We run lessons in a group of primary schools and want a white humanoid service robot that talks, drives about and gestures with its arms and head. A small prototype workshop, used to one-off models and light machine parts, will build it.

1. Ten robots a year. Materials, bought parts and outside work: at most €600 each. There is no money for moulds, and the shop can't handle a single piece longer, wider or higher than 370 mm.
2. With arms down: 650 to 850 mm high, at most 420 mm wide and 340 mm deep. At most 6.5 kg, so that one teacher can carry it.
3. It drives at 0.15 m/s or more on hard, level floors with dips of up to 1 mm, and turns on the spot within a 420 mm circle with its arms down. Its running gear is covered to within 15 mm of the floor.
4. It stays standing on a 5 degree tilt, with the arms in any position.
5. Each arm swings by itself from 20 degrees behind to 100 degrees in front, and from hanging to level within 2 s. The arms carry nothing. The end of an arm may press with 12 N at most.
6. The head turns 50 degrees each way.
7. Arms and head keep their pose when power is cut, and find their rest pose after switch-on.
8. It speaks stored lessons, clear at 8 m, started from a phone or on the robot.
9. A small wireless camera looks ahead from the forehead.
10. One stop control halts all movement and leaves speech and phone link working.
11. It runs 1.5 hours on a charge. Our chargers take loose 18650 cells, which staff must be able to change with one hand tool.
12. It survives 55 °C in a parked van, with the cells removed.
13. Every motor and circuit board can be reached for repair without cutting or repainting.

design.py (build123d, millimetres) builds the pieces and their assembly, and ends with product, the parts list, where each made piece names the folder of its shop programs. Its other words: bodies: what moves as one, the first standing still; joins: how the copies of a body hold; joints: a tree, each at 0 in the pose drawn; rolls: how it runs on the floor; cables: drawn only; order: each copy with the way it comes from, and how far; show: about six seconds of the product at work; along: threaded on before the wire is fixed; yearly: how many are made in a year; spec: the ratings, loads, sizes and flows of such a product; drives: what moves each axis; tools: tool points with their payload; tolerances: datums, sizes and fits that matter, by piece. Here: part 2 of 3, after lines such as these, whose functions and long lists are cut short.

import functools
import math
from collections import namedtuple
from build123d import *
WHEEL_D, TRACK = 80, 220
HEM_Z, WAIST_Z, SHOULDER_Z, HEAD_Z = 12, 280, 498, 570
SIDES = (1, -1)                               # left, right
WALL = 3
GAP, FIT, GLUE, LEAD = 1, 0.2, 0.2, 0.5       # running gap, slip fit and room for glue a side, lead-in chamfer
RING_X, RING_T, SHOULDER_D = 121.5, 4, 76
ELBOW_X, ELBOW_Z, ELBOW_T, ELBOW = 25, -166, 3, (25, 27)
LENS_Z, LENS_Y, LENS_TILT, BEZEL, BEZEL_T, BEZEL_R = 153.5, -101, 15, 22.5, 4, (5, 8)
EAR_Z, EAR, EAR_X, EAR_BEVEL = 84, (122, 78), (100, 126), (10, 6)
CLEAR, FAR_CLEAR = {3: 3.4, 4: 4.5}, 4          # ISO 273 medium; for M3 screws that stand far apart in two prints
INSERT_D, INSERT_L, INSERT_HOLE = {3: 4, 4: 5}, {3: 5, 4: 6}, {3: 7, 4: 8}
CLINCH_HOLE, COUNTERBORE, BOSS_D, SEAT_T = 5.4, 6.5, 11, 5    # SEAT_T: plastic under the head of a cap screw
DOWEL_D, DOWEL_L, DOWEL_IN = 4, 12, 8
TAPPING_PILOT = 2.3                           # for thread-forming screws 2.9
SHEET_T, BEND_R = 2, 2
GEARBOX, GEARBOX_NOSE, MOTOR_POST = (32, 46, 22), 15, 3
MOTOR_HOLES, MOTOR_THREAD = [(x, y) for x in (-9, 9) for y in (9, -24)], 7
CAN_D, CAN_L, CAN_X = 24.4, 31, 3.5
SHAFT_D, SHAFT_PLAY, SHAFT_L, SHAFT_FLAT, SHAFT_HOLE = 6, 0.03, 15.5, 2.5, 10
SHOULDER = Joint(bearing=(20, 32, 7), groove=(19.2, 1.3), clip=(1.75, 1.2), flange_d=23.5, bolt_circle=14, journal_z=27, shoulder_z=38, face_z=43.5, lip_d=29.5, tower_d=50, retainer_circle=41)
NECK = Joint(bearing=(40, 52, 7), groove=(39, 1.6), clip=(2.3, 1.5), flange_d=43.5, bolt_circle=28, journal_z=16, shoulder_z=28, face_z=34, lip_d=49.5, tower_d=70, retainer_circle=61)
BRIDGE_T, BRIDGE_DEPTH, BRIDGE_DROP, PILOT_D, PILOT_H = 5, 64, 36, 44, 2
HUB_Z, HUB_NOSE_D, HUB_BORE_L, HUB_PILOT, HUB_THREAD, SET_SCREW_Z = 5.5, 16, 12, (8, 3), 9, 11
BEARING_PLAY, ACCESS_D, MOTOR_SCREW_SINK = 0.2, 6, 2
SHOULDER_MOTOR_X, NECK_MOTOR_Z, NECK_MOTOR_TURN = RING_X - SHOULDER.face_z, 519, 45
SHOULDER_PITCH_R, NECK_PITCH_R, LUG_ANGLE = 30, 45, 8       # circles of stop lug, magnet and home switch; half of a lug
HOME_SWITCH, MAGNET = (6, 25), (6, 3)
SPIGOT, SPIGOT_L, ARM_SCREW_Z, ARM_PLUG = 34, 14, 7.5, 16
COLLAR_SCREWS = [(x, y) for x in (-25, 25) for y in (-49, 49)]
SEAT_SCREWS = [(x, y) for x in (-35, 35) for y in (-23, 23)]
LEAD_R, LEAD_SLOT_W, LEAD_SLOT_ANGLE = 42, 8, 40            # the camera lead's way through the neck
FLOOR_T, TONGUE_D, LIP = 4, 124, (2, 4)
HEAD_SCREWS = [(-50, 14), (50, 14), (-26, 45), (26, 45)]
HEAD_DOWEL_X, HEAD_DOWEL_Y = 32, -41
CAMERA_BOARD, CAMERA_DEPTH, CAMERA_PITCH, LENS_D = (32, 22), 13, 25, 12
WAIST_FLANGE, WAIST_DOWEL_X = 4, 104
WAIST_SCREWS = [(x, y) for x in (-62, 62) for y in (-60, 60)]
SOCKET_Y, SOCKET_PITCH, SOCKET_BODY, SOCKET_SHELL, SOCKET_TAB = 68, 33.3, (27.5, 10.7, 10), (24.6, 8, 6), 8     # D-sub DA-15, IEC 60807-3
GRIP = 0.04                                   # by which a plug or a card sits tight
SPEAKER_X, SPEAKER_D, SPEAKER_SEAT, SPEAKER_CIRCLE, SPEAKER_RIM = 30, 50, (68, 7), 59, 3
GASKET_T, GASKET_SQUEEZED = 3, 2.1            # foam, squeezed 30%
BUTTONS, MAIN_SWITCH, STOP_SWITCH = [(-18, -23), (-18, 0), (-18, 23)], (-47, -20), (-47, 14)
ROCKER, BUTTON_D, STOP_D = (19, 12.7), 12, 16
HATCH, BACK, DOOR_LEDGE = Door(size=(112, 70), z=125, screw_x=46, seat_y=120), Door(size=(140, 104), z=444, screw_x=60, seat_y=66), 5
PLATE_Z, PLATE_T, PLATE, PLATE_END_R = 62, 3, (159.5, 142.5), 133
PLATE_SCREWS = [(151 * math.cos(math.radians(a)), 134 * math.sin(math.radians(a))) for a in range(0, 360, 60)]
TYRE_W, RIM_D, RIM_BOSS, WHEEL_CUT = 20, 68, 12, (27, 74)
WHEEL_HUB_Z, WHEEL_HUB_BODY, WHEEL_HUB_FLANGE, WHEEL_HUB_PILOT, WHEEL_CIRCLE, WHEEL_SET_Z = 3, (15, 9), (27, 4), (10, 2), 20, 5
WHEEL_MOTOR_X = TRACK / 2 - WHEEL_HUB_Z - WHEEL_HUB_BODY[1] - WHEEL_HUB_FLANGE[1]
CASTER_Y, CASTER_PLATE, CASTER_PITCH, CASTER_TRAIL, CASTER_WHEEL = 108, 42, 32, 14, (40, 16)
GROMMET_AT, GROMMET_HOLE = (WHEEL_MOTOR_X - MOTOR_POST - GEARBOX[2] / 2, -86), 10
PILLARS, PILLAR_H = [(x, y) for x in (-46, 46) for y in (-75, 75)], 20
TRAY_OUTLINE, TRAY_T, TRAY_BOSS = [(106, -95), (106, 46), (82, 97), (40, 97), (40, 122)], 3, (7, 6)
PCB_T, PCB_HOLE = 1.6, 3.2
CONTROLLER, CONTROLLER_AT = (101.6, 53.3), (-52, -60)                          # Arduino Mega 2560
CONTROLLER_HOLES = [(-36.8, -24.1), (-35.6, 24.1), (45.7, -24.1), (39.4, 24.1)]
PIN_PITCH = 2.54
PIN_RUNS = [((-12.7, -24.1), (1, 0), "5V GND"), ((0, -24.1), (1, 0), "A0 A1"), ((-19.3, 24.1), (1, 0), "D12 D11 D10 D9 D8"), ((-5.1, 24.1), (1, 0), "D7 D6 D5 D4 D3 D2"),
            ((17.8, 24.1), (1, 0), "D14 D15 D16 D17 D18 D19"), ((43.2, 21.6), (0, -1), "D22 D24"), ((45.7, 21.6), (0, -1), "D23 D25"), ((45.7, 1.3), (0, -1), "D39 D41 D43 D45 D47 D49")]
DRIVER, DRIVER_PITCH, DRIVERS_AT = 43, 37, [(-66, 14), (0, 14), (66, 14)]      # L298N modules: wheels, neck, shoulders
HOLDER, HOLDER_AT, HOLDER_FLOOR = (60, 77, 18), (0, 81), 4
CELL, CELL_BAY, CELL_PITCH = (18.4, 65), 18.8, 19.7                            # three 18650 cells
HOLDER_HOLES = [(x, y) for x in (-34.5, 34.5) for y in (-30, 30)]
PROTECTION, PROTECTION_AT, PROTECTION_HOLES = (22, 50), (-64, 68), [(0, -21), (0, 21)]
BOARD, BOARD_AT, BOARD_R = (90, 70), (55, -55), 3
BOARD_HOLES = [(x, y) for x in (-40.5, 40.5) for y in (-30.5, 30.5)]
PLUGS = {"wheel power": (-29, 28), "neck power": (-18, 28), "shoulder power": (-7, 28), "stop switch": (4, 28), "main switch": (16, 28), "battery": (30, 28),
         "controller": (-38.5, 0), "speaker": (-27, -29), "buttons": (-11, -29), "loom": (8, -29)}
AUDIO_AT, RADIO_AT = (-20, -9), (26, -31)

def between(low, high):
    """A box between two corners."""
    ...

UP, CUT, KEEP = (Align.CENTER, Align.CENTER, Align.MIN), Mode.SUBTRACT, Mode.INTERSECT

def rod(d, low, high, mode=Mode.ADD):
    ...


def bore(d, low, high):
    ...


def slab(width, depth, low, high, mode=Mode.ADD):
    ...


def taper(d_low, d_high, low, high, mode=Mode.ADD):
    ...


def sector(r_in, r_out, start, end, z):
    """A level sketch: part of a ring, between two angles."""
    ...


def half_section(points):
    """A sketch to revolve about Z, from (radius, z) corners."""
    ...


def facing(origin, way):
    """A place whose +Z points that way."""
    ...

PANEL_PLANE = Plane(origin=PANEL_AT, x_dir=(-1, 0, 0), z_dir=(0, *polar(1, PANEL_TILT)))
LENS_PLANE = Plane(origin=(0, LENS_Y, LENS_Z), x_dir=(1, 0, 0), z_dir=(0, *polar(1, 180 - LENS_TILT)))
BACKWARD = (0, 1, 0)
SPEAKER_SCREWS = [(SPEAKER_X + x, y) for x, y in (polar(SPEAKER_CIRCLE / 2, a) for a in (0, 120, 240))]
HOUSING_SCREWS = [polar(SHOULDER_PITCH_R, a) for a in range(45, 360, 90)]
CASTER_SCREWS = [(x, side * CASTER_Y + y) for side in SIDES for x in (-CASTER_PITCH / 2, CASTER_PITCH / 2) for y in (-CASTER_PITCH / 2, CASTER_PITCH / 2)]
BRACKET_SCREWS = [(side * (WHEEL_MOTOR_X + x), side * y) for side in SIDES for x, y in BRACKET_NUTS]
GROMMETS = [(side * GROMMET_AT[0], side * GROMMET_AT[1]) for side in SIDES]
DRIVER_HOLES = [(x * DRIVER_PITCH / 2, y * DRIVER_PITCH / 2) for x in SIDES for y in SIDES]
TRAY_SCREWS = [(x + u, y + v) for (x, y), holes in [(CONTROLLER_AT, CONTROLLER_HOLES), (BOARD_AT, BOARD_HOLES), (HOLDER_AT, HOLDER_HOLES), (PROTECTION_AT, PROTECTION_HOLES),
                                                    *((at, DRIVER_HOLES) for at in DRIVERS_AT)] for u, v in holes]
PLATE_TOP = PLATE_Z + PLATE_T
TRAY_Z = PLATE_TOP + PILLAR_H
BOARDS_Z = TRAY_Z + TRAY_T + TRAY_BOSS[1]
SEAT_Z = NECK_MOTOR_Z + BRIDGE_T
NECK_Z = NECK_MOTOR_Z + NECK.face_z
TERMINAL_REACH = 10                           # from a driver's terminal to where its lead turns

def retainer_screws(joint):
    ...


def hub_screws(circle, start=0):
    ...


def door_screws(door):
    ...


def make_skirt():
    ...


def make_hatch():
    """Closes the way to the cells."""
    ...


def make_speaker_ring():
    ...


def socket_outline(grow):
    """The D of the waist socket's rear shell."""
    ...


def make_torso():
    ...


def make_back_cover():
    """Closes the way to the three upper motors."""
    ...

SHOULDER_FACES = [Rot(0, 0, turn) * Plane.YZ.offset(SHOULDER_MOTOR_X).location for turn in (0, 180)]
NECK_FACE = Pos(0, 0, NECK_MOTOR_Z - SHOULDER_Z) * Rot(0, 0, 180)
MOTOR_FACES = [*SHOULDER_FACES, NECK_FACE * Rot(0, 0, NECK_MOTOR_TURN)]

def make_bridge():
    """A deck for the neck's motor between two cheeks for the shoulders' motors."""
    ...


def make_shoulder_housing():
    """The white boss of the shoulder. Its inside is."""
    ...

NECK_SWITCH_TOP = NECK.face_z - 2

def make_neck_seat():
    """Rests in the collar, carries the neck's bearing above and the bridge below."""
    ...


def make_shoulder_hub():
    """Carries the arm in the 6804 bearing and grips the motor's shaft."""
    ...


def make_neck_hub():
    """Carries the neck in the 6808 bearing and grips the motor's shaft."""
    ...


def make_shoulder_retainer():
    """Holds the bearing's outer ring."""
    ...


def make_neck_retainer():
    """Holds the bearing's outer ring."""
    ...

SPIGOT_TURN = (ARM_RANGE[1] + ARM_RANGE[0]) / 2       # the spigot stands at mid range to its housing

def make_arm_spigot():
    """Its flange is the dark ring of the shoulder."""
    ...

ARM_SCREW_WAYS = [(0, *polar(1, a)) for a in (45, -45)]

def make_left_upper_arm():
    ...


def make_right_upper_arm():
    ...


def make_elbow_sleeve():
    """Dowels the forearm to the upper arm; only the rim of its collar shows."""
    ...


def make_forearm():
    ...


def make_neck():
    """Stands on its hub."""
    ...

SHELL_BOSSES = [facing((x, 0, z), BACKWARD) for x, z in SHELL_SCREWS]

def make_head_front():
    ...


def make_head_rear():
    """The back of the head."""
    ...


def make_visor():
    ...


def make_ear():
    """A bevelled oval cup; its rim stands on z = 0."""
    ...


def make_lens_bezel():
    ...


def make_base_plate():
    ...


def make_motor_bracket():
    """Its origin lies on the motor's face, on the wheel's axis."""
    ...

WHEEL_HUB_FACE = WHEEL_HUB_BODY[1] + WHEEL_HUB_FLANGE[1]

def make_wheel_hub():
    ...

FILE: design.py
def make_wheel_rim():
    """Stands on its hub's face, in the middle of the tyre."""
    r, half, pilot, boss = RIM_D / 2, TYRE_W / 2, WHEEL_HUB_PILOT[0] / 2 + 0.75 * FIT, WHEEL_CIRCLE / 2 + 5
    with BuildPart() as rim:
        revolve(half_section([(pilot, LEAD), (pilot + LEAD, 0), (boss, 0), (boss, RIM_BOSS - WALL), (r - WALL, RIM_BOSS - WALL), (r - WALL, -half), (r - LEAD, -half), (r, LEAD - half),
                              (r, half), (r + 2, half), (r + 2, RIM_BOSS), (pilot, RIM_BOSS)]), Axis.Z)
        with PolarLocations(22, 6):
            slab(20, 2.4, 0, RIM_BOSS - WALL)
        with PolarLocations(23, 6, 30):
            bore(11, 0, RIM_BOSS)
        with Locations(*hub_screws(WHEEL_CIRCLE, 45)):
            bore(CLEAR[3], 0, RIM_BOSS)
    return rim.part


def make_tray():
    with BuildPart() as tray:
        with BuildSketch() as outline:
            Polygon(*TRAY_OUTLINE, *[(-x, y) for x, y in reversed(TRAY_OUTLINE)], align=None)
            fillet(outline.vertices(), 5)
            # Air windows under the boards
            for at, size in ((CONTROLLER_AT, (56, 16)), (BOARD_AT, (60, 24)), (HOLDER_AT, (26, 50)), *((at, (26, 26)) for at in DRIVERS_AT)):
                with Locations(at):
                    RectangleRounded(*size, 5, mode=CUT)
            with Locations(*PILLARS):
                Circle(CLEAR[3] / 2, mode=CUT)
            with Locations(DRIVERS_AT[0]):
                with GridLocations(DRIVER + 2 * TERMINAL_REACH, 0, 2, 1):
                    Circle(4, mode=CUT)
        extrude(amount=TRAY_T)
        with Locations(*TRAY_SCREWS):
            rod(TRAY_BOSS[0], TRAY_T, TRAY_T + TRAY_BOSS[1])
            bore(TAPPING_PILOT, 0, TRAY_T + TRAY_BOSS[1])
    return tray.part


def bare_board(size, holes, hole_d=PCB_HOLE, corner=1.5):
    with BuildSketch() as outline:
        RectangleRounded(*size, corner)
        with Locations(*holes):
            Circle(hole_d / 2, mode=CUT)
    return outline.sketch


def make_distribution_board():
    with BuildPart() as board:
        extrude(bare_board(BOARD, BOARD_HOLES, corner=BOARD_R), amount=PCB_T)
    return board.part


# ================================================================ bought parts
def hex_socket(across, low, high):
    with BuildSketch(Plane.XY.offset(low)) as socket:
        RegularPolygon(across / 2, 6, major_radius=False)
    extrude(socket.sketch, amount=high - low, mode=CUT)


def make_cap_screw(length):
    """ISO 4762 M3."""
    with BuildPart() as screw:
        rod(3, -length, 0)
        rod(5.5, 0, 3)
        hex_socket(2.5, 1.4, 3)
    return screw.part


def make_button_screw(d, length):
    """ISO 7380."""
    head_r, head_h, key = {3: (2.85, 1.65, 2), 4: (3.8, 2.2, 2.5)}[d]
    with BuildPart() as screw:
        revolve(half_section([(0, -length), (d / 2, -length), (d / 2, 0), (head_r, 0), (head_r, 0.2 * head_h), (0.75 * head_r, 0.7 * head_h), (0.45 * head_r, head_h), (0, head_h)]), Axis.Z)
        hex_socket(key, 0.4 * head_h, head_h)
    return screw.part


def make_tapping_screw(d, length):
    head_d, head_h = {2.2: (4.2, 1.8), 2.9: (5.5, 2.4)}[d]
    with BuildPart() as screw:
        revolve(half_section([(0, -length), (0.1 * d, -length), (d / 2, 0.8 * d - length), (d / 2, 0), (head_d / 2, 0), (head_d / 2, head_h / 2), (head_d / 3, head_h), (0, head_h)]), Axis.Z)
        with PolarLocations(0, 2, angular_range=180):
            slab(head_d / 2, 0.6, head_h / 2, head_h, CUT)
    return screw.part


SET_SCREW_L = 5


def make_set_screw():
    """ISO 4026 M4."""
    with BuildPart() as screw:
        rod(4, 0.5 - SET_SCREW_L, 0)
        taper(3, 4, -SET_SCREW_L, 0.5 - SET_SCREW_L)
        hex_socket(2, -2, 0)
    return screw.part


def ring(inside, outside, low, high):
    with BuildPart() as part:
        rod(outside, low, high)
        if inside:
            bore(inside, low, high)
    return part.part


def make_insert(d):
    return ring(d, INSERT_D[d], -INSERT_L[d], 0)


def make_clinch_nut():
    with BuildPart() as nut:
        rod(7.9, 0, 2)
        rod(CLINCH_HOLE, -0.9, 0)
        bore(4, -0.9, 2)
    return nut.part


def make_dowel():
    return ring(0, DOWEL_D, 0, DOWEL_L)


def make_magnet():
    return ring(0, MAGNET[0], 0, MAGNET[1])


def make_home_switch():
    return ring(0, HOME_SWITCH[0], -HOME_SWITCH[1], 0)


def make_inner_ring(joint):
    return ring(joint.bearing[0], joint.bearing[0] + 3.8, 0, joint.bearing[2])


def make_outer_ring(joint):
    return ring(joint.bearing[0] + 3.9, joint.bearing[1], 0, joint.bearing[2])


def make_circlip(joint):
    r, (width, thick) = joint.groove[0] / 2, joint.clip
    with BuildPart() as clip:
        extrude(sector(r, r + width, 8, 352, 0), amount=thick, dir=(0, 0, 1))
    return clip.part


CAN_END = (CAN_X, GEARBOX_NOSE - GEARBOX[1] - CAN_L, -MOTOR_POST - GEARBOX[2] / 2)


def make_gearmotor():
    width, length, thick = GEARBOX
    with BuildPart() as motor:
        with BuildSketch(Plane.XY.offset(-MOTOR_POST)):
            with Locations((0, GEARBOX_NOSE - length / 2)):
                RectangleRounded(width, length, 3)
        extrude(amount=-thick)
        with Locations(facing(CAN_END, BACKWARD)):
            rod(CAN_D, 2, CAN_L)
            rod(CAN_D - 6, 0, 2)
        rod(SHAFT_D + 4, -MOTOR_POST, -0.5)
        bore(SHAFT_D + 0.06, -thick, 0)
        with Locations(*MOTOR_HOLES):
            rod(7, -MOTOR_POST, 0)
            bore(3, -MOTOR_THREAD, 0)
    return motor.part


def make_motor_shaft():
    with BuildPart() as shaft:
        rod(SHAFT_D - SHAFT_PLAY, -GEARBOX[2], SHAFT_L)
        chamfer(shaft.edges().group_by(Axis.Z)[-1], 0.3)
        add(between((-SHAFT_D, -SHAFT_D, SHAFT_L - 12), (SHAFT_D, -SHAFT_FLAT, SHAFT_L)), mode=CUT)
    return shaft.part


def make_tyre():
    with BuildPart() as tyre:
        rod(WHEEL_D, -TYRE_W / 2, TYRE_W / 2)
        fillet(tyre.edges().filter_by(GeomType.CIRCLE), 3)
        bore(RIM_D, -TYRE_W / 2, TYRE_W / 2)
    return tyre.part


CASTER_AXLE = (0, CASTER_TRAIL, CASTER_WHEEL[0] / 2 - PLATE_Z)


def make_caster_plate():
    with BuildPart() as plate:
        with BuildSketch():
            RectangleRounded(CASTER_PLATE, CASTER_PLATE, 4)
            with GridLocations(CASTER_PITCH, CASTER_PITCH, 2, 2):
                Circle(CLEAR[4] / 2, mode=CUT)
        extrude(amount=-2)
        rod(30, -8, -2)
        rod(8, -13.1, -8)
        rod(13, -15, -13.1)
    return plate.part


def make_caster_fork():
    _, y, z = CASTER_AXLE
    inner = CASTER_WHEEL[1] / 2 + 0.5
    with BuildPart() as fork:
        rod(30, -13.05, -8.05)
        bore(8.1, -14, -8)
        for x in (inner, -inner - 2):
            with BuildSketch(Plane.YZ.offset(x)):
                Polygon((-9, -13), (y - 6, z - 2), (y - 2, z - 6), (y + 6, z - 4), (y + 7, z + 4), (9, -13), align=None)
            extrude(amount=2, dir=(1, 0, 0))
        with Locations(facing(CASTER_AXLE, (1, 0, 0))):
            rod(6, -inner - 3, inner + 3)
    return fork.part


def make_caster_wheel():
    d, width = CASTER_WHEEL
    with BuildPart() as wheel:
        rod(d, -width / 2, width / 2)
        fillet(wheel.edges().filter_by(GeomType.CIRCLE), 4)
        rod(12, -width / 2 - 0.4, width / 2 + 0.4)
        bore(6.1, -width, width)
    return wheel.part


def make_pillar():
    with BuildPart() as pillar:
        with BuildSketch():
            RegularPolygon(5.5 / 2, 6, major_radius=False)
            Circle(1.5, mode=CUT)
        extrude(amount=PILLAR_H)
    return pillar.part


def make_grommet():
    with BuildPart() as grommet:
        rod(GROMMET_HOLE + 4, PLATE_T, PLATE_T + 1.5)
        rod(GROMMET_HOLE, 0, PLATE_T)
        taper(GROMMET_HOLE - 1, GROMMET_HOLE + 1.2, -1.5, 0)
        bore(6, -1.5, PLATE_T + 1.5)
    return grommet.part


def parts_on_board(*parts):
    """Blocks (x, y, width, depth, height) that stand on a circuit board."""
    for x, y, width, depth, height in parts:
        with Locations((x, y)):
            slab(width, depth, PCB_T, PCB_T + height)


HEADER_H, TERMINAL_H = 8.5, 10


def make_controller():
    with BuildPart() as board:
        extrude(bare_board(CONTROLLER, CONTROLLER_HOLES), amount=PCB_T)
        parts_on_board((2, 24, 66, 2.5, HEADER_H), (9, -24, 64, 2.5, HEADER_H), (45.5, 2, 5, 45, HEADER_H), (-46, 11, 16, 12, 11), (-45.5, -16, 14, 9, 11), (10, 0, 14, 14, 1.2), (-28, 6, 5, 5, 1))
    return board.part


def make_motor_driver():
    with BuildPart() as board:
        extrude(bare_board((DRIVER, DRIVER), DRIVER_HOLES), amount=PCB_T)
        parts_on_board((-17.75, 0, 7.5, 10, TERMINAL_H), (17.75, 0, 7.5, 10, TERMINAL_H), (-6.5, -17.75, 15, 7.5, TERMINAL_H), (8.5, -18, 12, 2.5, HEADER_H),
                       (0, 8, 23, 3, 24), (0, 4.25, 20, 4.5, 17), *[(x, 15, 1.6, 12, 24) for x in (-10.7, -5.35, 0, 5.35, 10.7)])
        with Locations((-7, -7), (7, -7)):
            rod(8, PCB_T, PCB_T + 10)
    return board.part


def make_protection_board():
    with BuildPart() as board:
        extrude(bare_board(PROTECTION, PROTECTION_HOLES), amount=PCB_T)
        parts_on_board((7.5, 0, 7, 28, 7), (-5, -9, 8, 10, TERMINAL_H), (-5, 4, 6, 6, 2), (-5, 12, 6, 6, 2))
    return board.part


def make_cell_holder():
    with BuildPart() as holder:
        slab(HOLDER[0], HOLDER[1], 0, HOLDER[2])
        with GridLocations(CELL_PITCH, 0, 3, 1):
            slab(CELL_BAY, CELL[1], HOLDER_FLOOR, HOLDER[2], CUT)
        slab(HOLDER[0], 30, HOLDER_FLOOR + 6, HOLDER[2], CUT)
        with Locations(*HOLDER_HOLES):
            slab(10, 8, 0, PCB_T)
            bore(PCB_HOLE, 0, PCB_T)
    return holder.part


def make_cell():
    with BuildPart() as cell:
        rod(CELL[0], 0, CELL[1] - 1.2)
        rod(6.6, 0, CELL[1])
    return cell.part


def make_audio_module():
    with BuildPart() as module:
        with GridLocations(17.8, 0, 2, 1):
            slab(2.5, 20.3, 0, HEADER_H)
        slab(21, 21, HEADER_H, HEADER_H + PCB_T)
        slab(14.5, 15, HEADER_H + PCB_T, HEADER_H + PCB_T + 2)
        with Locations((0, -3)):
            slab(11 - GRIP, 15, HEADER_H + PCB_T + 0.4, HEADER_H + PCB_T + 1.4, CUT)
    return module.part


def make_memory_card():
    with BuildPart() as card:
        slab(11, 15, 0, 1)
    return card.part


def make_radio_module():
    with BuildPart() as module:
        slab(15.2, 2.5, 0, HEADER_H + 3)
        slab(16, PCB_T, HEADER_H + 3, HEADER_H + 40)
        with Locations((0, -1.5)):
            slab(13, 1.6, HEADER_H + 12, HEADER_H + 39)
    return module.part


def make_camera():
    with BuildPart() as camera:
        extrude(bare_board(CAMERA_BOARD, [(side * CAMERA_PITCH / 2, 0) for side in SIDES], 2.4), amount=-PCB_T)
        slab(LENS_D + 2, LENS_D + 2, 0, 6)
        rod(LENS_D, 6, CAMERA_DEPTH - 1.5)
        taper(5, LENS_D - 3, CAMERA_DEPTH - 2.5, CAMERA_DEPTH - 1.5, CUT)
        slab(14, 14, -PCB_T - 4, -PCB_T)
    return camera.part


SPEAKER_H = 18


def make_speaker():
    r = SPEAKER_D / 2
    with BuildPart() as speaker:
        revolve(half_section([(r, 0), (r, -SPEAKER_RIM), (r - 3.5, -SPEAKER_RIM), (12, -10), (14, -10), (14, -SPEAKER_H), (0, -SPEAKER_H), (0, -5), (6, -7), (r - 4, 0)]), Axis.Z)
    return speaker.part


def make_speaker_gasket():
    return ring(SPEAKER_D - 8, SPEAKER_D, 0, GASKET_T)


BUTTON_L = 20


def make_button():
    with BuildPart() as button:
        revolve(half_section([(0, -BUTTON_L), (4, -BUTTON_L), (4, -10), (BUTTON_D / 2, -10), (BUTTON_D / 2, 0), (7, 0), (6.5, 1.5), (4.5, 1.5), (4.5, 3.5), (0, 4)]), Axis.Z)
    return button.part


def make_main_switch():
    with BuildPart() as switch:
        slab(*ROCKER, -11, 0)
        slab(21, 15, 0, 2)
        slab(7.8, 4.8, -17.1, -11)
        with BuildSketch(Plane.XZ):
            Polygon((-8, 2), (8, 2), (8, 5), (-8, 3), align=None)
        extrude(amount=5, both=True)
    return switch.part


STOP_L = 26


def make_stop_switch():
    with BuildPart() as switch:
        revolve(half_section([(0, -STOP_L), (7, -STOP_L), (7, -12), (STOP_D / 2, -12), (STOP_D / 2, 0), (10, 0), (10, 3), (6, 3), (6, 8), (12, 8), (12, 12), (9, 15), (0, 16)]), Axis.Z)
    return switch.part


def make_panel_nut(d):
    with BuildPart() as nut:
        with BuildSketch():
            RegularPolygon({12: 14, 16: 19}[d] / 2, 6, major_radius=False)
            Circle(d / 2, mode=CUT)
        extrude(amount=3)
    return nut.part


def make_waist_socket():
    with BuildPart() as socket:
        extrude(bare_board((39.2, 12.5), [(side * SOCKET_PITCH / 2, 0) for side in SIDES]), amount=-1)
        extrude(socket_outline(0), amount=SOCKET_BODY[2])
        slab(*SOCKET_SHELL[:2], -1 - SOCKET_SHELL[2], -1)
    return socket.part


PLUG = (40, 15, 20)                           # the hood


def make_waist_plug():
    with BuildPart() as plug:
        slab(*PLUG[:2], -PLUG[2], 0)
        chamfer(plug.edges().filter_by(Axis.Z), 2)
        slab(SOCKET_SHELL[0] + 1.4, SOCKET_SHELL[1] + 1.4, 0, SOCKET_SHELL[2] - 0.5)
        slab(SOCKET_SHELL[0] - GRIP, SOCKET_SHELL[1] - GRIP, 0, SOCKET_SHELL[2], CUT)
    return plug.part


# ================================================================ where things stand
HALF_TURNS = [Rot(0, 0, 0), Rot(0, 0, 180)]
FLIP = Rot(180, 0, 0)
SHOULDERS = [Pos(0, 0, SHOULDER_Z) * face for face in SHOULDER_FACES]
NECK_AXIS = Pos(0, 0, SHOULDER_Z) * NECK_FACE
MOTORS = [Pos(0, 0, SHOULDER_Z) * face for face in MOTOR_FACES]
SPIGOTS = [at * Pos(0, 0, SHOULDER.face_z) * Rot(0, 0, side * SPIGOT_TURN) for at, side in zip(SHOULDERS, SIDES)]
ARMS = [Pos(side * (RING_X + RING_T), 0, SHOULDER_Z) for side in SIDES]
ELBOWS = [at * Pos(side * ELBOW_X, 0, ELBOW_Z - ELBOW_T / 2) for at, side in zip(ARMS, SIDES)]
HEAD = Pos(0, 0, HEAD_Z)
LENS = HEAD * LENS_PLANE.location
BRACKETS = [turn * Pos(WHEEL_MOTOR_X, 0, WHEEL_D / 2) for turn in HALF_TURNS]
AXLES = [at * Plane.YZ.location for at in BRACKETS]
WHEEL_MOTORS = [at * Rot(0, 0, -90) for at in AXLES]
WHEELS = [at * Pos(0, 0, WHEEL_HUB_Z + WHEEL_HUB_FACE) for at in AXLES]
CASTERS = [Pos(0, -side * CASTER_Y, PLATE_Z) for side in SIDES]
PANEL_FACE = PANEL_PLANE.location
SPEAKER_BACK = PANEL_FACE * Pos(0, 0, -WALL - SPEAKER_SEAT[1])
SOCKET = Pos(0, SOCKET_Y, WAIST_Z)
JOINTS = [(SHOULDERS[0], SHOULDER), (SHOULDERS[1], SHOULDER), (NECK_AXIS, NECK)]
BOARD_TOP = BOARDS_Z + PCB_T


def spots(places, points, z=0):
    return [at * Pos(x, y, z) for at in places for x, y in points]


def level(points, z, turn=Location()):
    return [Pos(x, y, z) * turn for x, y in points]


def spot(at, x=0, y=0, z=0):
    return (at * Pos(x, y, z)).position


def way(at, x=0, y=0, z=1):
    return spot(at, x, y, z) - spot(at)


def set_screw_at(at, z):
    return at * facing((0, -SHAFT_FLAT - SET_SCREW_L, z), (0, -1, 0))


def arm_screws(r):
    return [at * facing(Vector(side * ARM_SCREW_Z, 0, 0) + Vector(out) * r, out) for at, side in zip(ARMS, SIDES) for out in ARM_SCREW_WAYS]


def retainer_spots(lift):
    return [at * Pos(x, y, joint.shoulder_z + BEARING_PLAY + lift) for at, joint in JOINTS for x, y in retainer_screws(joint)]


def bearing_at(at, joint):
    return at * Pos(0, 0, joint.shoulder_z - joint.bearing[2])


def socket_screws(z):
    return [SOCKET * Pos(side * SOCKET_PITCH / 2, 0, z) * FLIP for side in SIDES]


if __name__ == "__main__":
    cap10, cap16, cap25 = (make_cap_screw(length) for length in (10, 16, 25))
    button3, button4, button4_long = make_button_screw(3, 8), make_button_screw(4, 8), make_button_screw(4, 10)
    insert3, insert4, clinch_nut, dowel, set_screw = make_insert(3), make_insert(4), make_clinch_nut(), make_dowel(), make_set_screw()
    board_screw, camera_screw, magnet, home_switch = make_tapping_screw(2.9, 9.5), make_tapping_screw(2.2, 6.5), make_magnet(), make_home_switch()
    motor, shaft, housing, shoulder_hub, shoulder_retainer = make_gearmotor(), make_motor_shaft(), make_shoulder_housing(), make_shoulder_hub(), make_shoulder_retainer()
    inner_ring, outer_ring, circlip = make_inner_ring(SHOULDER), make_outer_ring(SHOULDER), make_circlip(SHOULDER)
    spigot, sleeve, forearm, ear = make_arm_spigot(), make_elbow_sleeve(), make_forearm(), make_ear()
    bracket, wheel_hub, rim, tyre = make_motor_bracket(), make_wheel_hub(), make_wheel_rim(), make_tyre()
    caster_plate, caster_fork, caster_wheel = make_caster_plate(), make_caster_fork(), make_caster_wheel()
    pillar, grommet, driver, cell, button, button_nut = make_pillar(), make_grommet(), make_motor_driver(), make_cell(), make_button(), make_panel_nut(BUTTON_D)
    assembly = Compound(children=[
        Location() * make_torso(),  # Torso-1
        Location() * make_skirt(),  # Skirt-1
        Location() * make_hatch(),  # Hatch-1
        Location() * make_back_cover(),  # Back cover-1
        Pos(0, 0, NECK_Z) * make_neck(),  # Neck-1
        HEAD * make_head_front(),  # Head front-1
        HEAD * make_head_rear(),  # Head rear-1
        HEAD * make_visor(),  # Visor-1
        *[HEAD * turn * Pos(EAR_X[0], 0, EAR_Z) * Plane.YZ.location * ear for turn in HALF_TURNS],  # Ear pad
        LENS * Pos(0, 0, -BEZEL_T) * make_lens_bezel(),  # Lens bezel-1
        LENS * Pos(0, 0, -CAMERA_DEPTH) * make_camera(),  # Camera-1
        *[LENS * Pos(side * CAMERA_PITCH / 2, 0, -CAMERA_DEPTH - PCB_T) * FLIP * camera_screw for side in SIDES],  # Camera screw
        *[HEAD * at * insert3 for at in SHELL_BOSSES],  # Head insert
        *[HEAD * at * Pos(0, 0, SEAT_T) * cap10 for at in SHELL_BOSSES],  # Head screw
        *[at * insert3 for at in level(HEAD_SCREWS, HEAD_Z)],  # Neck insert
        *[at * cap10 for at in level(HEAD_SCREWS, HEAD_Z + FLOOR_T)],  # Floor screw
        *[Pos(side * HEAD_DOWEL_X, HEAD_DOWEL_Y, HEAD_Z - DOWEL_IN) * dowel for side in SIDES],  # Head dowel
        *[at * cap25 for at in level(hub_screws(NECK.bolt_circle), HEAD_Z)],  # Neck screw, thread lock
        ARMS[0] * make_left_upper_arm(),  # Left upper arm-1
        ARMS[1] * make_right_upper_arm(),  # Right upper arm-1
        *[at * sleeve for at in ELBOWS],  # Elbow sleeve
        *[at * Pos(0, 0, -ELBOW_T / 2) * forearm for at in ELBOWS],  # Forearm
        *[at * spigot for at in SPIGOTS],  # Arm spigot
        *[at * cap10 for at in spots(SPIGOTS, hub_screws(SHOULDER.bolt_circle, 45), RING_T)],  # Spigot screw, thread lock
        *[at * insert3 for at in arm_screws(SPIGOT / 2)],  # Spigot insert
        *[at * cap10 for at in arm_screws(SPIGOT / 2 + SEAT_T)],  # Arm screw
        *[at * magnet for at in [*spots(SHOULDERS, [(0, SHOULDER_PITCH_R)], SHOULDER.face_z), Pos(NECK_PITCH_R, 0, NECK_Z)]],  # Home magnet
        Pos(0, 0, SHOULDER_Z) * make_bridge(),  # Bridge-1
        *[at * motor for at in MOTORS[:2]],  # Shoulder gearmotor
        *[at * shaft for at in SHOULDERS],  # Shoulder motor shaft
        MOTORS[2] * motor,  # Neck gearmotor-1
        NECK_AXIS * shaft,  # Neck motor shaft-1
        *[at * button3 for at in spots(MOTORS, MOTOR_HOLES, BRIDGE_T - MOTOR_SCREW_SINK) + spots(WHEEL_MOTORS, MOTOR_HOLES, SHEET_T)],  # Motor screw, thread lock
        *[at * housing for at in SHOULDERS],  # Shoulder housing
        NECK_AXIS * make_neck_seat(),  # Neck seat-1
        *[at * insert3 for at in spots(SHOULDERS, HOUSING_SCREWS, BRIDGE_T) + spots([NECK_AXIS], SEAT_SCREWS, BRIDGE_T)],  # Bridge insert
        *[at * cap10 for at in spots(SHOULDERS, HOUSING_SCREWS, BRIDGE_T + SEAT_T) + spots([NECK_AXIS], SEAT_SCREWS, BRIDGE_T + SEAT_T)],  # Bridge screw
        *[at * insert3 for at in level(COLLAR_SCREWS, SEAT_Z)],  # Collar insert
        *[at * cap10 for at in level(COLLAR_SCREWS, SEAT_Z + SEAT_T)],  # Collar screw
        *[at * shoulder_hub for at in SHOULDERS],  # Shoulder hub
        NECK_AXIS * make_neck_hub(),  # Neck hub-1
        *[bearing_at(at, SHOULDER) * inner_ring for at in SHOULDERS],  # Shoulder bearing inner ring
        *[bearing_at(at, SHOULDER) * outer_ring for at in SHOULDERS],  # Shoulder bearing outer ring
        bearing_at(NECK_AXIS, NECK) * make_inner_ring(NECK),  # Neck bearing inner ring-1
        bearing_at(NECK_AXIS, NECK) * make_outer_ring(NECK),  # Neck bearing outer ring-1
        *[bearing_at(at, SHOULDER) * FLIP * circlip for at in SHOULDERS],  # Shoulder circlip
        bearing_at(NECK_AXIS, NECK) * FLIP * make_circlip(NECK),  # Neck circlip-1
        *[at * Pos(0, 0, SHOULDER.shoulder_z + BEARING_PLAY) * shoulder_retainer for at in SHOULDERS],  # Shoulder retainer
        NECK_AXIS * Pos(0, 0, NECK.shoulder_z + BEARING_PLAY) * make_neck_retainer(),  # Neck retainer-1
        *[at * insert3 for at in retainer_spots(0)],  # Retainer insert
        *[at * button3 for at in retainer_spots(SHEET_T)],  # Retainer screw
        *[at * set_screw for at in [*(set_screw_at(at, SET_SCREW_Z) for at, _ in JOINTS), *(set_screw_at(at, WHEEL_HUB_Z + WHEEL_SET_Z) for at in AXLES)]],  # Set screw, thread lock
        *[at * home_switch for at in [*spots(SHOULDERS, [(0, SHOULDER_PITCH_R)], SHOULDER.face_z - GAP), NECK_AXIS * Pos(-NECK_PITCH_R, 0, NECK_SWITCH_TOP)]],  # Home switch
        SOCKET * make_waist_socket(),  # Waist socket-1
        SOCKET * Pos(0, 0, -1 - SOCKET_SHELL[2]) * make_waist_plug(),  # Waist plug-1
        *[at * board_screw for at in socket_screws(-1)],  # Socket screw
        *[at * insert4 for at in level(WAIST_SCREWS, WAIST_Z, FLIP)],  # Waist insert
        *[at * button4_long for at in level(WAIST_SCREWS, WAIST_Z - WAIST_FLANGE, FLIP)],  # Waist screw
        *[Pos(side * WAIST_DOWEL_X, 0, WAIST_Z + DOWEL_IN - DOWEL_L) * dowel for side in SIDES],  # Waist dowel
        *[at * insert3 for at in door_screws(HATCH)],  # Hatch insert
        *[at * Pos(0, 0, WALL) * button3 for at in door_screws(HATCH)],  # Hatch screw
        *[at * insert3 for at in door_screws(BACK)],  # Cover insert
        *[at * Pos(0, 0, WALL) * button3 for at in door_screws(BACK)],  # Cover screw
        SPEAKER_BACK * Pos(SPEAKER_X, 0, SPEAKER_RIM) * make_speaker(),  # Speaker-1
        SPEAKER_BACK * Pos(SPEAKER_X, 0, SPEAKER_RIM) * make_speaker_gasket(),  # Speaker gasket-1
        SPEAKER_BACK * Pos(SPEAKER_X, 0, -WALL) * make_speaker_ring(),  # Speaker ring-1
        *[at * FLIP * insert3 for at in spots([SPEAKER_BACK], SPEAKER_SCREWS)],  # Speaker insert
        *[at * FLIP * button3 for at in spots([SPEAKER_BACK], SPEAKER_SCREWS, -WALL)],  # Speaker screw
        *[at * button for at in spots([PANEL_FACE], BUTTONS)],  # Button
        *[at * FLIP * button_nut for at in spots([PANEL_FACE], BUTTONS, -WALL)],  # Button nut
        PANEL_FACE * Pos(*MAIN_SWITCH) * make_main_switch(),  # Main switch-1
        PANEL_FACE * Pos(*STOP_SWITCH) * make_stop_switch(),  # Stop switch-1
        PANEL_FACE * Pos(*STOP_SWITCH, -WALL) * FLIP * make_panel_nut(STOP_D),  # Stop switch nut-1
        Pos(0, 0, PLATE_Z) * make_base_plate(),  # Base plate-1
        *[at * insert4 for at in level(PLATE_SCREWS, PLATE_TOP, FLIP)],  # Skirt insert
        *[at * button4 for at in level(PLATE_SCREWS, PLATE_Z, FLIP)],  # Plate screw
        *[at * bracket for at in BRACKETS],  # Motor bracket
        *[at * clinch_nut for at in level(BRACKET_SCREWS, PLATE_Z - SHEET_T, FLIP)],  # Bracket nut
        *[at * button4 for at in level(BRACKET_SCREWS, PLATE_TOP)],  # Bracket screw, thread lock
        *[at * motor for at in WHEEL_MOTORS],  # Wheel gearmotor
        *[at * shaft for at in AXLES],  # Wheel motor shaft
        *[at * Pos(0, 0, WHEEL_HUB_Z) * wheel_hub for at in AXLES],  # Wheel hub
        *[at * rim for at in WHEELS],  # Wheel rim
        *[at * tyre for at in WHEELS],  # Tyre

        *[at * cap16 for at in spots(WHEELS, hub_screws(WHEEL_CIRCLE, 45), RIM_BOSS)],  # Wheel screw, thread lock
        *[at * caster_plate for at in CASTERS],  # Caster plate
        *[at * caster_fork for at in CASTERS],  # Caster fork
        *[at * facing(CASTER_AXLE, (1, 0, 0)) * caster_wheel for at in CASTERS],  # Caster wheel
        *[at * clinch_nut for at in level(CASTER_SCREWS, PLATE_TOP)],  # Caster nut
        *[at * button4 for at in level(CASTER_SCREWS, PLATE_Z - 2, FLIP)],  # Caster screw, thread lock
        *[at * grommet for at in level(GROMMETS, PLATE_Z)],  # Grommet
        *[at * pillar for at in level(PILLARS, PLATE_TOP)],  # Pillar
        *[at * button3 for at in level(PILLARS, PLATE_Z, FLIP) + level(PILLARS, TRAY_Z + TRAY_T)],  # Pillar screw
        Pos(0, 0, TRAY_Z) * make_tray(),  # Tray-1
        Pos(*CONTROLLER_AT, BOARDS_Z) * make_controller(),  # Controller-1
        *[at * driver for at in level(DRIVERS_AT, BOARDS_Z)],  # Motor driver
        Pos(*PROTECTION_AT, BOARDS_Z) * make_protection_board(),  # Protection board-1
        Pos(*BOARD_AT, BOARDS_Z) * make_distribution_board(),  # Distribution board-1
        Pos(*BOARD_AT) * Pos(*AUDIO_AT, BOARD_TOP) * make_audio_module(),  # Audio module-1
        Pos(*BOARD_AT) * Pos(*AUDIO_AT, BOARD_TOP) * Pos(0, -3, HEADER_H + PCB_T + 0.4) * make_memory_card(),  # Memory card-1
        Pos(*BOARD_AT) * Pos(*RADIO_AT, BOARD_TOP) * make_radio_module(),  # Radio module-1
        Pos(*HOLDER_AT, BOARDS_Z) * make_cell_holder(),  # Cell holder-1
        *[Pos(*HOLDER_AT, BOARDS_Z) * facing((k * CELL_PITCH, -out * CELL[1] / 2, HOLDER_FLOOR + CELL[0] / 2), (0, out, 0)) * cell for k, out in ((-1, 1), (0, -1), (1, 1))],  # Cell
        *[at * board_screw for at in level(TRAY_SCREWS, BOARD_TOP)],  # Board screw
    ])


# ================================================================ leads
def lead(d, colour, *corners, head=0):
    """A lead along straight runs, bent at 3.3 diameters; its first so many corners turn with the head."""
    corners, through = [Vector(c) for c in corners], []
    runs = [(b - a).normalized() for a, b in zip(corners, corners[1:])]
    for k, corner in enumerate(corners):
        before, after = runs[max(k - 1, 0)], runs[min(k, len(runs) - 1)]
        back = 3.3 * d * math.tan(math.radians(before.get_angle(after)) / 2)
        ends = [(corner - before * back, before), (corner + after * back, after)] if back > 0.01 else [(corner, after)]
        through += [["head" if k < head else "frame", [round(v, 2) for v in at], [round(v, 3) for v in heading]] for at, heading in ends]
    return {"d": d, "finish": f"{colour} plastic", "through": through}


ALONG_X, ALONG_Y = Vector(1, 0, 0), Vector(0, 1, 0)
POWER, PAIR, SENSOR = ("red", "black"), ("white", "grey"), ("brown", "black", "blue")


def cores(d, colours, *corners, ends=(None, None), head=0):
    """Single wires side by side. They lie flat in each bend; ends: the row of a terminal, where it has one."""
    corners, rows = [Vector(c) for c in corners], []
    bends = [(b - a).cross(c - b).normalized() for a, b, c in zip(corners, corners[1:], corners[2:])]
    for row in [ends[0] or bends[0], *bends, ends[1] or bends[-1]]:
        rows.append(-row if rows and row.dot(rows[-1]) < 0 else row)
    return [lead(d, colour, *(at + row * (k - (len(colours) - 1) / 2) * 1.45 * d for at, row in zip(corners, rows)), head=head) for k, colour in enumerate(colours)]


def on_board(plug, z=BOARD_TOP, shift=0):
    return Vector(BOARD_AT[0] + PLUGS[plug][0] + shift, BOARD_AT[1] + PLUGS[plug][1], z)


def on_driver(k, x, y, z=BOARD_TOP + 4):
    return Vector(DRIVERS_AT[k][0] + x, DRIVERS_AT[k][1] + y, z)


def on_controller(x, y, z=BOARD_TOP + HEADER_H):
    return Vector(CONTROLLER_AT[0] + x, CONTROLLER_AT[1] + y, z)


CONTROLLER_PINS = {name: on_controller(x + k * PIN_PITCH * u, y + k * PIN_PITCH * v) for (x, y), (u, v), names in PIN_RUNS for k, name in enumerate(names.split())}
# The controller's pin for each core of the ribbon, from the red one on, and for each driver's inputs
RIBBON = {"+5V": "5V", "GND": "GND", "MOTOR_SENSE": "A0", "BATTERY_SENSE": "A1", "TO_AUDIO": "D14", "FROM_AUDIO": "D15", "AUDIO_BUSY": "D16", "TO_RADIO": "D18", "FROM_RADIO": "D19",
          "RADIO_STATE": "D17", "HOME_LEFT": "D39", "HOME_RIGHT": "D41", "HOME_NECK": "D43", "BUTTON_1": "D45", "BUTTON_2": "D47", "BUTTON_3": "D49"}
DRIVER_INPUTS = [{"ENA": "D12", "IN1": "D11", "IN2": "D10", "IN3": "D9", "IN4": "D8", "ENB": "D7"}, {"ENA": "D6", "IN1": "D5", "IN2": "D4"},
                 {"ENA": "D2", "IN1": "D23", "IN2": "D22", "IN3": "D25", "IN4": "D24", "ENB": "D3"}]


def from_controller(d, colours, pins, z, rise, plug, row):
    """Single wires from the controller's pins to a row of contacts; they cross over from height z on, one rise apart."""
    wires = []
    for k, (colour, pin) in enumerate(zip(colours, pins.values())):
        start, end, height = CONTROLLER_PINS[pin], plug + row * (k - (len(pins) - 1) / 2) * 1.45 * d, z + rise * k
        wires.append(lead(d, colour, start, (start.X, start.Y, height), (end.X, end.Y, height), end))
    return wires


def to_terminal(k, side, z):
    """From height z beside a driver into its motor terminal."""
    out = side * (DRIVER / 2 + TERMINAL_REACH)
    return on_driver(k, out, 0, z), on_driver(k, out, 0), on_driver(k, side * DRIVER / 2, 0)


def down_the_back(d, colours, lane, z, *corners, head=0):
    """On through the saddle to the waist socket, beside the other leads."""
    return cores(d, colours, *corners, (3.4 * lane, SOCKET_Y, z), (3.4 * lane, SOCKET_Y, WAIST_Z + SOCKET_BODY[2]), ends=(None, ALONG_Y), head=head)


def from_can(at, run):
    x, y, z = CAN_END
    return spot(at, x, y, z), spot(at, x, y - run, z)


def from_waist(x, run, drop):
    """Forward from the plug, and down into a bight."""
    z, y = WAIST_Z - 20, SOCKET_Y - PLUG[1] / 2
    return (x, y, z), (x, y - run, z), (x, y - run, z - drop)


def from_panel(d, colours, at, depth, crest, plug, z, shift=0):
    """Through a slack bight whose crests lie at (x, z), and down to the board."""
    (x, top), start = crest, spot(PANEL_FACE, *at, -depth)
    return cores(d, colours, start, spot(PANEL_FACE, *at, -depth - 14), (x, 25, top), (x, -10, top - 45), (x, -45, top),
                 on_board(plug, z, shift), on_board(plug, shift=shift), ends=(None, ALONG_X))


def cables():
    home_x, home_z, feed_y = RING_X - GAP - HOME_SWITCH[1], SHOULDER_Z + SHOULDER_PITCH_R, -DRIVER / 2 - TERMINAL_REACH
    (guard_x, guard_y), under = PROTECTION_AT, PLATE_TOP + 13
    heavy, motor, thin = 2, 1.7, 1.1          # over the insulation of 0.75, 0.5 and 0.14 mm2
    neck_lead = from_can(MOTORS[2], 11)

    def from_holder(d, colours, y):
        return cores(d, colours, (-HOLDER[0] / 2, guard_y + y, BOARD_TOP + 4), (guard_x + PROTECTION[0] / 2, guard_y + y, BOARD_TOP + 4), ends=(ALONG_Y, ALONG_Y))

    looms = [
        # Cells to the protection board (ends, taps, thermistor), and on to the distribution board
        from_holder(heavy, POWER, -8), from_holder(thin, ("yellow", "blue"), 2), from_holder(thin, PAIR, 10),
        cores(heavy, POWER, (guard_x - 5, guard_y - 9, BOARD_TOP + TERMINAL_H), (guard_x - 5, guard_y - 9, 150), on_board("battery", 150), on_board("battery"), ends=(None, ALONG_X)),
        # Control panel. These leads and those of the waist plug are long enough to lower the chassis out of the skirt, still plugged in
        from_panel(heavy, ("red", "red"), MAIN_SWITCH, 17.1, (68, 238), "main switch", 168),
        from_panel(heavy, ("yellow", "yellow"), STOP_SWITCH, STOP_L, (84, 256), "stop switch", 180),
        from_panel(motor, PAIR, (SPEAKER_X, 0), WALL + SPEAKER_SEAT[1] - SPEAKER_RIM + SPEAKER_H, (-34, 255), "speaker", 165),
        *[from_panel(thin, PAIR, at, BUTTON_L, (36 - 6 * k, 252 + 5 * k), "buttons", 165, 5 * (1 - k)) for k, at in enumerate(BUTTONS)],
        # Power and logic to the drivers, and the controller's ribbon
        *[cores(heavy, POWER, on_board(plug), on_board(plug, z), on_driver(k, -6.5, feed_y, z), on_driver(k, -6.5, feed_y), on_driver(k, -6.5, -DRIVER / 2), ends=(ALONG_X, ALONG_X))
          for k, plug, z in ((0, "wheel power", 122), (1, "neck power", 128), (2, "shoulder power", 122))],
        *[from_controller(thin, ("orange", "green", "blue", "green", "blue", "orange"), DRIVER_INPUTS[k], z, 1.3, on_driver(k, 8.5, -18, BOARD_TOP + HEADER_H), ALONG_X)
          for k, z in enumerate((126, 135, 140))],
        from_controller(0.9, ("red",) + ("grey",) * 15, RIBBON, 132, -1.1, on_board("controller"), -ALONG_Y),
        # Wheel motors, up through the grommets and the tray
        *[cores(motor, POWER, *from_can(at, CAN_END[1] - GROMMET_AT[1]), (*grommet_at, under), *to_terminal(0, side, under)) for at, grommet_at, side in zip(WHEEL_MOTORS, GROMMETS, SIDES)],
        # The loom below the waist plug
        *[cores(motor, POWER, *from_waist(x, 120, drop), *to_terminal(k, side, z)) for x, drop, k, side, z in ((0, 50, 1, 1, 190), (6, 42, 2, -1, 205), (12, 34, 2, 1, 215))],
        cores(thin, (*POWER, "green", "yellow", "white"), *from_waist(-12, 110, 60), (-12, 0, 170), (40, -20, 170), on_board("loom", 155), on_board("loom"), ends=(ALONG_X, ALONG_X)),
        # The loom above it: three motors, three home switches and the camera
        *[down_the_back(motor, POWER, 3 * side, SHOULDER_Z + CAN_END[1] - 26, *from_can(at, 26)) for at, side in zip(MOTORS, SIDES)],
        down_the_back(motor, POWER, -2, 430, *neck_lead, neck_lead[1] - Vector(0, 0, 30)),
        *[down_the_back(0.9, SENSOR, side, 455, (side * home_x, 0, home_z), (side * 73, 0, home_z), (side * 73, 38, home_z), (side * 73, 38, 490)) for side in SIDES],
        down_the_back(0.9, SENSOR, 2, 430, (NECK_PITCH_R, 0, NECK_MOTOR_Z + NECK_SWITCH_TOP - HOME_SWITCH[1]), (NECK_PITCH_R, 0, 470)),
        # The camera's lead has a slack loop in the head, and another under the bridge, and slides in the neck's arc slot
        [lead(3, "black", spot(LENS, z=-CAMERA_DEPTH - PCB_T - 4), spot(LENS, z=-45), (0, LEAD_R + 35, HEAD_Z + 120), (0, LEAD_R + 35, HEAD_Z + 60), (0, LEAD_R, HEAD_Z + 35),
              (0, LEAD_R, HEAD_Z - FLOOR_T), (0, LEAD_R, 490), (0, 5, 465), (0, 5, 435), (0, SOCKET_Y, 410), (0, SOCKET_Y, WAIST_Z + SOCKET_BODY[2]), head=6)],
    ]
    return [wire for loom in looms for wire in loom]


# ================================================================ the product
def of(name, *numbers):
    return [f"{name}-{n}" for n in numbers]


def some(name, count, group=0):
    """So many copies, the first or a later group of them."""
    return of(name, *range(group * count + 1, (group + 1) * count + 1))


def put(copies, source=None, travel=30):
    copies = [copies] if isinstance(copies, str) else copies
    return {"put": copies, "from": [round(v, 4) for v in source], "travel": travel} if source else {"put": copies}


def group(name, *steps):
    return {"group": name, "steps": list(steps)}


def made(name, material, finish):
    return {name: {"folder": name.lower().replace(" ", "_"), "material": material, "finish": finish}}


def bought(name, finish, material, grams, **more):
    return {"bought": name, "finish": finish, "material": material, "grams": grams, **more}


def thread(d, pitch, start, end, male=False):
    return {"male": male, "d": d, "pitch": pitch, "from": list(start), "to": list(end)}


def gearmotor(axis, rating):
    name = f"JGY-370 DC worm gear motor 12 V, {rating}, self-locking, stall 1.3 A"
    return {f"{axis} gearmotor": bought(name, "zinc steel", "zinc", 152, threads=[thread(3, 0.5, (x, y, 0), (x, y, -MOTOR_THREAD)) for x, y in MOTOR_HOLES]),
            f"{axis} motor shaft": bought(name, "steel", "steel C45", 8)}


def hub_threads(circle, start, face, depth, set_z, nose_d):
    return [*(thread(3, 0.5, (x, y, face), (x, y, face - depth)) for x, y in hub_screws(circle, start)), thread(4, 0.7, (0, -nose_d / 2, set_z), (0, -SHAFT_D / 2, set_z))]


ABOVE, BELOW, BEHIND, AHEAD = (0, 0, 1), (0, 0, -1), (0, 1, 0), (0, -1, 0)
OUTWARD, PANEL_OUT, LENS_OUT = [Vector(side, 0, 0) for side in SIDES], way(PANEL_FACE), way(LENS)
HANDS, ENDS = ("left", "right"), ("front", "rear")
UPPER_ARMS = ["Left upper arm-1", "Right upper arm-1"]
CASTER = "swivel caster 40 mm, top plate 42 x 42, 15 kg"

pieces = {}
# The white shells are filled and sanded before they are painted
for name in ("Skirt", "Hatch", "Torso", "Back cover", "Head front", "Head rear", "Ear pad", "Shoulder housing", "Left upper arm", "Right upper arm", "Forearm"):
    pieces |= made(name, "PETG", "white paint")
for name in ("Neck", "Visor", "Lens bezel", "Arm spigot", "Elbow sleeve"):
    pieces |= made(name, "PETG", "black plastic")
for name in ("Bridge", "Neck seat", "Tray", "Speaker ring", "Wheel rim"):
    pieces |= made(name, "PETG", "grey plastic")
for name in ("Base plate", "Motor bracket", "Shoulder retainer", "Neck retainer"):
    pieces |= made(name, "aluminium 5052-H32", "aluminium")
for name, joint in (("Shoulder hub", SHOULDER), ("Neck hub", NECK)):
    pieces |= made(name, "aluminium 6061-T6", "aluminium")
    pieces[name]["threads"] = hub_threads(joint.bolt_circle, 0, joint.face_z, HUB_THREAD, SET_SCREW_Z, HUB_NOSE_D)
pieces |= made("Wheel hub", "free-cutting steel 11SMnPb30", "blackened steel") | made("Distribution board", "FR4", "green plastic")
pieces["Wheel hub"]["threads"] = hub_threads(WHEEL_CIRCLE, 45, WHEEL_HUB_FACE, WHEEL_HUB_FLANGE[1], WHEEL_SET_Z, WHEEL_HUB_BODY[0])
# Screws with thread lock are bought with a nylon patch (DIN 267-28); no liquid lock is used, since it crazes PETG
for standard, names in {
    "ISO4762 M3x10": ("Head screw", "Floor screw", "Spigot screw, thread lock", "Arm screw", "Bridge screw", "Collar screw"), "ISO4762 M3x16": ("Wheel screw, thread lock",), "ISO4762 M3x25": ("Neck screw, thread lock",),
    "ISO7380 M3x8": ("Motor screw, thread lock", "Retainer screw", "Hatch screw", "Cover screw", "Speaker screw", "Pillar screw"),
    "ISO7380 M4x8": ("Plate screw", "Bracket screw, thread lock", "Caster screw, thread lock"), "ISO7380 M4x10": ("Waist screw",), "ISO4026 M4x5": ("Set screw, thread lock",),
    "TAPPING 2.9x9.5": ("Board screw", "Socket screw"), "TAPPING 2.2x6.5": ("Camera screw",), "ISO2338 4x12": ("Head dowel", "Waist dowel"), "CLINCH M4": ("Bracket nut", "Caster nut"),
    "INSERT M3x5": ("Head insert", "Neck insert", "Spigot insert", "Bridge insert", "Collar insert", "Retainer insert", "Hatch insert", "Cover insert", "Speaker insert"),
    "INSERT M4x6": ("Waist insert", "Skirt insert"), "BEARING 6804": ("Shoulder bearing inner ring", "Shoulder bearing outer ring"),
    "MAGNET 6x3": ("Home magnet",), "SWITCH rocker": ("Main switch",),
}.items():
    pieces |= {name: {"bought": standard} for name in names}
pieces |= gearmotor("Shoulder", "400:1, 15 rpm, 1 N m") | gearmotor("Neck", "750:1, 8 rpm, 1 N m") | gearmotor("Wheel", "100:1, 60 rpm, 0.4 N m") | {
    "Neck bearing inner ring": bought("ball bearing 6808, 40 x 52 x 7", "steel", "bearing steel 100Cr6", 13),
    "Neck bearing outer ring": bought("ball bearing 6808, 40 x 52 x 7", "steel", "bearing steel 100Cr6", 20),
    "Shoulder circlip": bought("circlip for shafts, snap ring SW 20 x 1.2", "blackened steel", "spring steel", 1, flexible=True),
    "Neck circlip": bought("circlip for shafts, snap ring SW 40 x 1.5", "blackened steel", "spring steel", 3.4, flexible=True),
    "Home switch": bought("Hall-effect home switch 5 V, barrel 6 x 25", "black plastic", "PA6", 2),
    "Tyre": bought("rubber tyre 80 x 20", "black rubber", "rubber", 30),
    "Caster plate": bought(CASTER, "zinc steel", "mild steel S235", 35), "Caster fork": bought(CASTER, "zinc steel", "mild steel S235", 30), "Caster wheel": bought(CASTER, "grey plastic", "PA6", 20),
    "Grommet": bought("rubber grommet 6 x 10", "black rubber", "rubber", 0.6),
    "Pillar": bought("hexagon spacer M3 x 20, tapped through", "brass", "brass C360", 3, threads=[thread(3, 0.5, (0, 0, 0), (0, 0, PILLAR_H))]),
    "Controller": bought("Arduino Mega 2560 controller board 5 V 0.5 W", "#14707a plastic", "FR4", 37),
    "Motor driver": bought("L298N dual H-bridge motor driver module 12 V, 2 A a channel", "#b02020 plastic", "FR4", 26),
    "Protection board": bought("3S lithium-ion protection board (BMS) 10 A with thermistor", "#1c4fa0 plastic", "FR4", 10),
    "Audio module": bought("DFPlayer Mini audio module 5 V 3 W", "black plastic", "FR4", 4),
    "Memory card": bought("microSD memory card 32 GB", "grey plastic", "PC", 0.3),
    "Radio module": bought("HC-05 Bluetooth module 5 V", "#1c4fa0 plastic", "FR4", 4),
    "Cell holder": bought("battery clip holder for three 18650 cells in series, with spring contacts", "black plastic", "PP", 28),
    "Cell": bought("18650 lithium-ion cell 3.7 V 2.6 Ah", "#2a7fd0 plastic", "steel DC01", 46),
    "Camera": bought("wireless camera module 5 V 1 W", "black plastic", "FR4", 8),
    "Speaker": bought("speaker 50 mm, 4 ohm 3 W", "black plastic", "steel DC01", 45),
    "Speaker gasket": bought("foam gasket ring 50 x 42 x 3", "dark grey foam", "foam", 0.2),
    "Button": bought("push button switch 12 mm, momentary, 24 V 1 A", "black plastic", "PA6", 5, threads=[thread(BUTTON_D, 0.75, (0, 0, 0), (0, 0, -10), True)]),
    "Button nut": bought("panel nut M12 x 0.75", "black plastic", "PA6", 0.5, threads=[thread(BUTTON_D, 0.75, (0, 0, 0), (0, 0, 3))]),
    "Stop switch": bought("latching emergency stop switch 16 mm, 24 V 5 A", "red plastic", "PA6", 16, threads=[thread(STOP_D, 1, (0, 0, 0), (0, 0, -12), True)]),
    "Stop switch nut": bought("panel nut M16 x 1", "black plastic", "PA6", 1, threads=[thread(STOP_D, 1, (0, 0, 0), (0, 0, 3))]),
    "Waist socket": bought("D-sub DA-15 panel socket, 5 A a pin", "zinc steel", "steel DC01", 8),
    "Waist plug": bought("D-sub DA-15 plug with side-entry hood, 5 A a pin", "grey plastic", "ABS", 12),
}


def cartridge(name, out, number, housing, hub, rings, clip, retainer_ring):
    """A joint's housing with its hub, bearing, retainer and home switch, built on the bench."""
    out = Vector(out)
    return [group(f"{name} hub", put(hub), put(rings, -out, 40), put(clip, -out, 30)),
            group(name, put(housing), put(some("Retainer insert", 3, number), out), put(f"Home switch-{number + 1}", out), put(f"@{name} hub", out, 50),
                  put(retainer_ring, out), put(some("Retainer screw", 3, number), out))]


def arm_steps(k):
    n, hand, out = k + 1, HANDS[k], OUTWARD[k]
    return [*cartridge(f"{hand} shoulder", out, k, f"Shoulder housing-{n}", f"Shoulder hub-{n}", [f"Shoulder bearing inner ring-{n}", f"Shoulder bearing outer ring-{n}"],
                       f"Shoulder circlip-{n}", f"Shoulder retainer-{n}"),
            put(f"@{hand} shoulder", out, 50), put(some("Bridge screw", 4, k), out, 50), put(f"Set screw, thread lock-{n}", BELOW, 60),
            group(f"{hand} spigot", put(f"Arm spigot-{n}"), put(f"Home magnet-{n}", -out), *[put(f"Spigot insert-{2 * k + j + 1}", source) for j, source in enumerate(ARM_SCREW_WAYS)]),
            put(f"@{hand} spigot", out), put(some("Spigot screw, thread lock", 4, k), out),
            group(f"{hand} arm", put(UPPER_ARMS[k]), put(f"Elbow sleeve-{n}", BELOW), put(f"Forearm-{n}", BELOW)),
            put(f"@{hand} arm", out), *[put(f"Arm screw-{2 * k + j + 1}", source, 40) for j, source in enumerate(ARM_SCREW_WAYS)]]


def wheel_steps(k):
    n, hand, out = k + 1, HANDS[k], OUTWARD[k]
    return [group(f"{hand} wheel", put(f"Wheel rim-{n}"), put(f"Tyre-{n}", -out)),
            group(f"{hand} drive", put(f"Motor bracket-{n}"), put(some("Bracket nut", 2, k), BELOW), put([f"Wheel gearmotor-{n}", f"Wheel motor shaft-{n}"], -out, 50),
                  put(some("Motor screw, thread lock", 4, 3 + k), out), put(f"Wheel hub-{n}", out), put(f"Set screw, thread lock-{4 + k}", BELOW), put(f"@{hand} wheel", out), put(some("Wheel screw, thread lock", 4, k), out))]


order = [
    put("Torso-1"), put(some("Collar insert", 4), ABOVE, 50), put(some("Cover insert", 2), BEHIND), put(some("Waist insert", 4) + some("Waist dowel", 2), BELOW),
    *cartridge("neck seat", ABOVE, 2, "Neck seat-1", "Neck hub-1", ["Neck bearing inner ring-1", "Neck bearing outer ring-1"], "Neck circlip-1", "Neck retainer-1"),
    put("@neck seat", ABOVE, 50), put(some("Collar screw", 4), ABOVE, 50),
    group("bridge", put("Bridge-1"), *[put(some("Bridge insert", 4, k), out) for k, out in enumerate([*OUTWARD, ABOVE])],
          *[{"put": [f"Shoulder gearmotor-{k + 1}", f"Shoulder motor shaft-{k + 1}"], "path": [list(out * -20), [0, 0, -70]]} for k, out in enumerate(OUTWARD)],
          put(["Neck gearmotor-1", "Neck motor shaft-1"], BELOW, 110), *[put(some("Motor screw, thread lock", 4, k), out) for k, out in enumerate([*OUTWARD, ABOVE])]),
    put("@bridge", BELOW, 270), put(some("Bridge screw", 4, 2), ABOVE, 50), put("Set screw, thread lock-3", BEHIND, 80),
    *arm_steps(0), *arm_steps(1),
    put("Waist socket-1", BELOW), put(some("Socket screw", 2), BELOW),
    group("neck", put("Neck-1"), put(some("Neck insert", 4) + some("Head dowel", 2), ABOVE), put("Home magnet-3", BELOW)),
    put("@neck", ABOVE, 40), put(some("Neck screw, thread lock", 4), ABOVE, 40),
    group("face", put("Head front-1"), put(some("Head insert", 4), BEHIND), put("Visor-1", AHEAD, 70), *[put(f"Ear pad-{k + 1}", out) for k, out in enumerate(OUTWARD)],
          put("Lens bezel-1", LENS_OUT), put("Camera-1", -LENS_OUT, 100), put(some("Camera screw", 2), -LENS_OUT, 100)),
    put("@face", ABOVE), put(some("Floor screw", 4), ABOVE), put("Head rear-1", BEHIND, 80), put(some("Head screw", 4), BEHIND, 100),
    group("skirt", put("Skirt-1"), put(some("Skirt insert", 6), BELOW, 70), put(some("Hatch insert", 2), BEHIND), put(some("Speaker insert", 3), -PANEL_OUT),
          put("Speaker gasket-1", -PANEL_OUT), put("Speaker-1", -PANEL_OUT), put("Speaker ring-1", -PANEL_OUT), put(some("Speaker screw", 3), -PANEL_OUT),
          put(["Main switch-1", "Stop switch-1", *some("Button", 3)], PANEL_OUT, 50), put(["Stop switch nut-1", *some("Button nut", 3)], -PANEL_OUT)),
    put("@skirt", BELOW), put(some("Waist screw", 4), BELOW), {"put": ["Waist plug-1"], "path": [[0, 0, -6], [0, -60, 0], [0, 0, -WAIST_Z]]},
    *wheel_steps(0), *wheel_steps(1),
    group("board", put("Distribution board-1"), put(["Audio module-1", "Radio module-1"], ABOVE), put("Memory card-1", AHEAD, 16)),
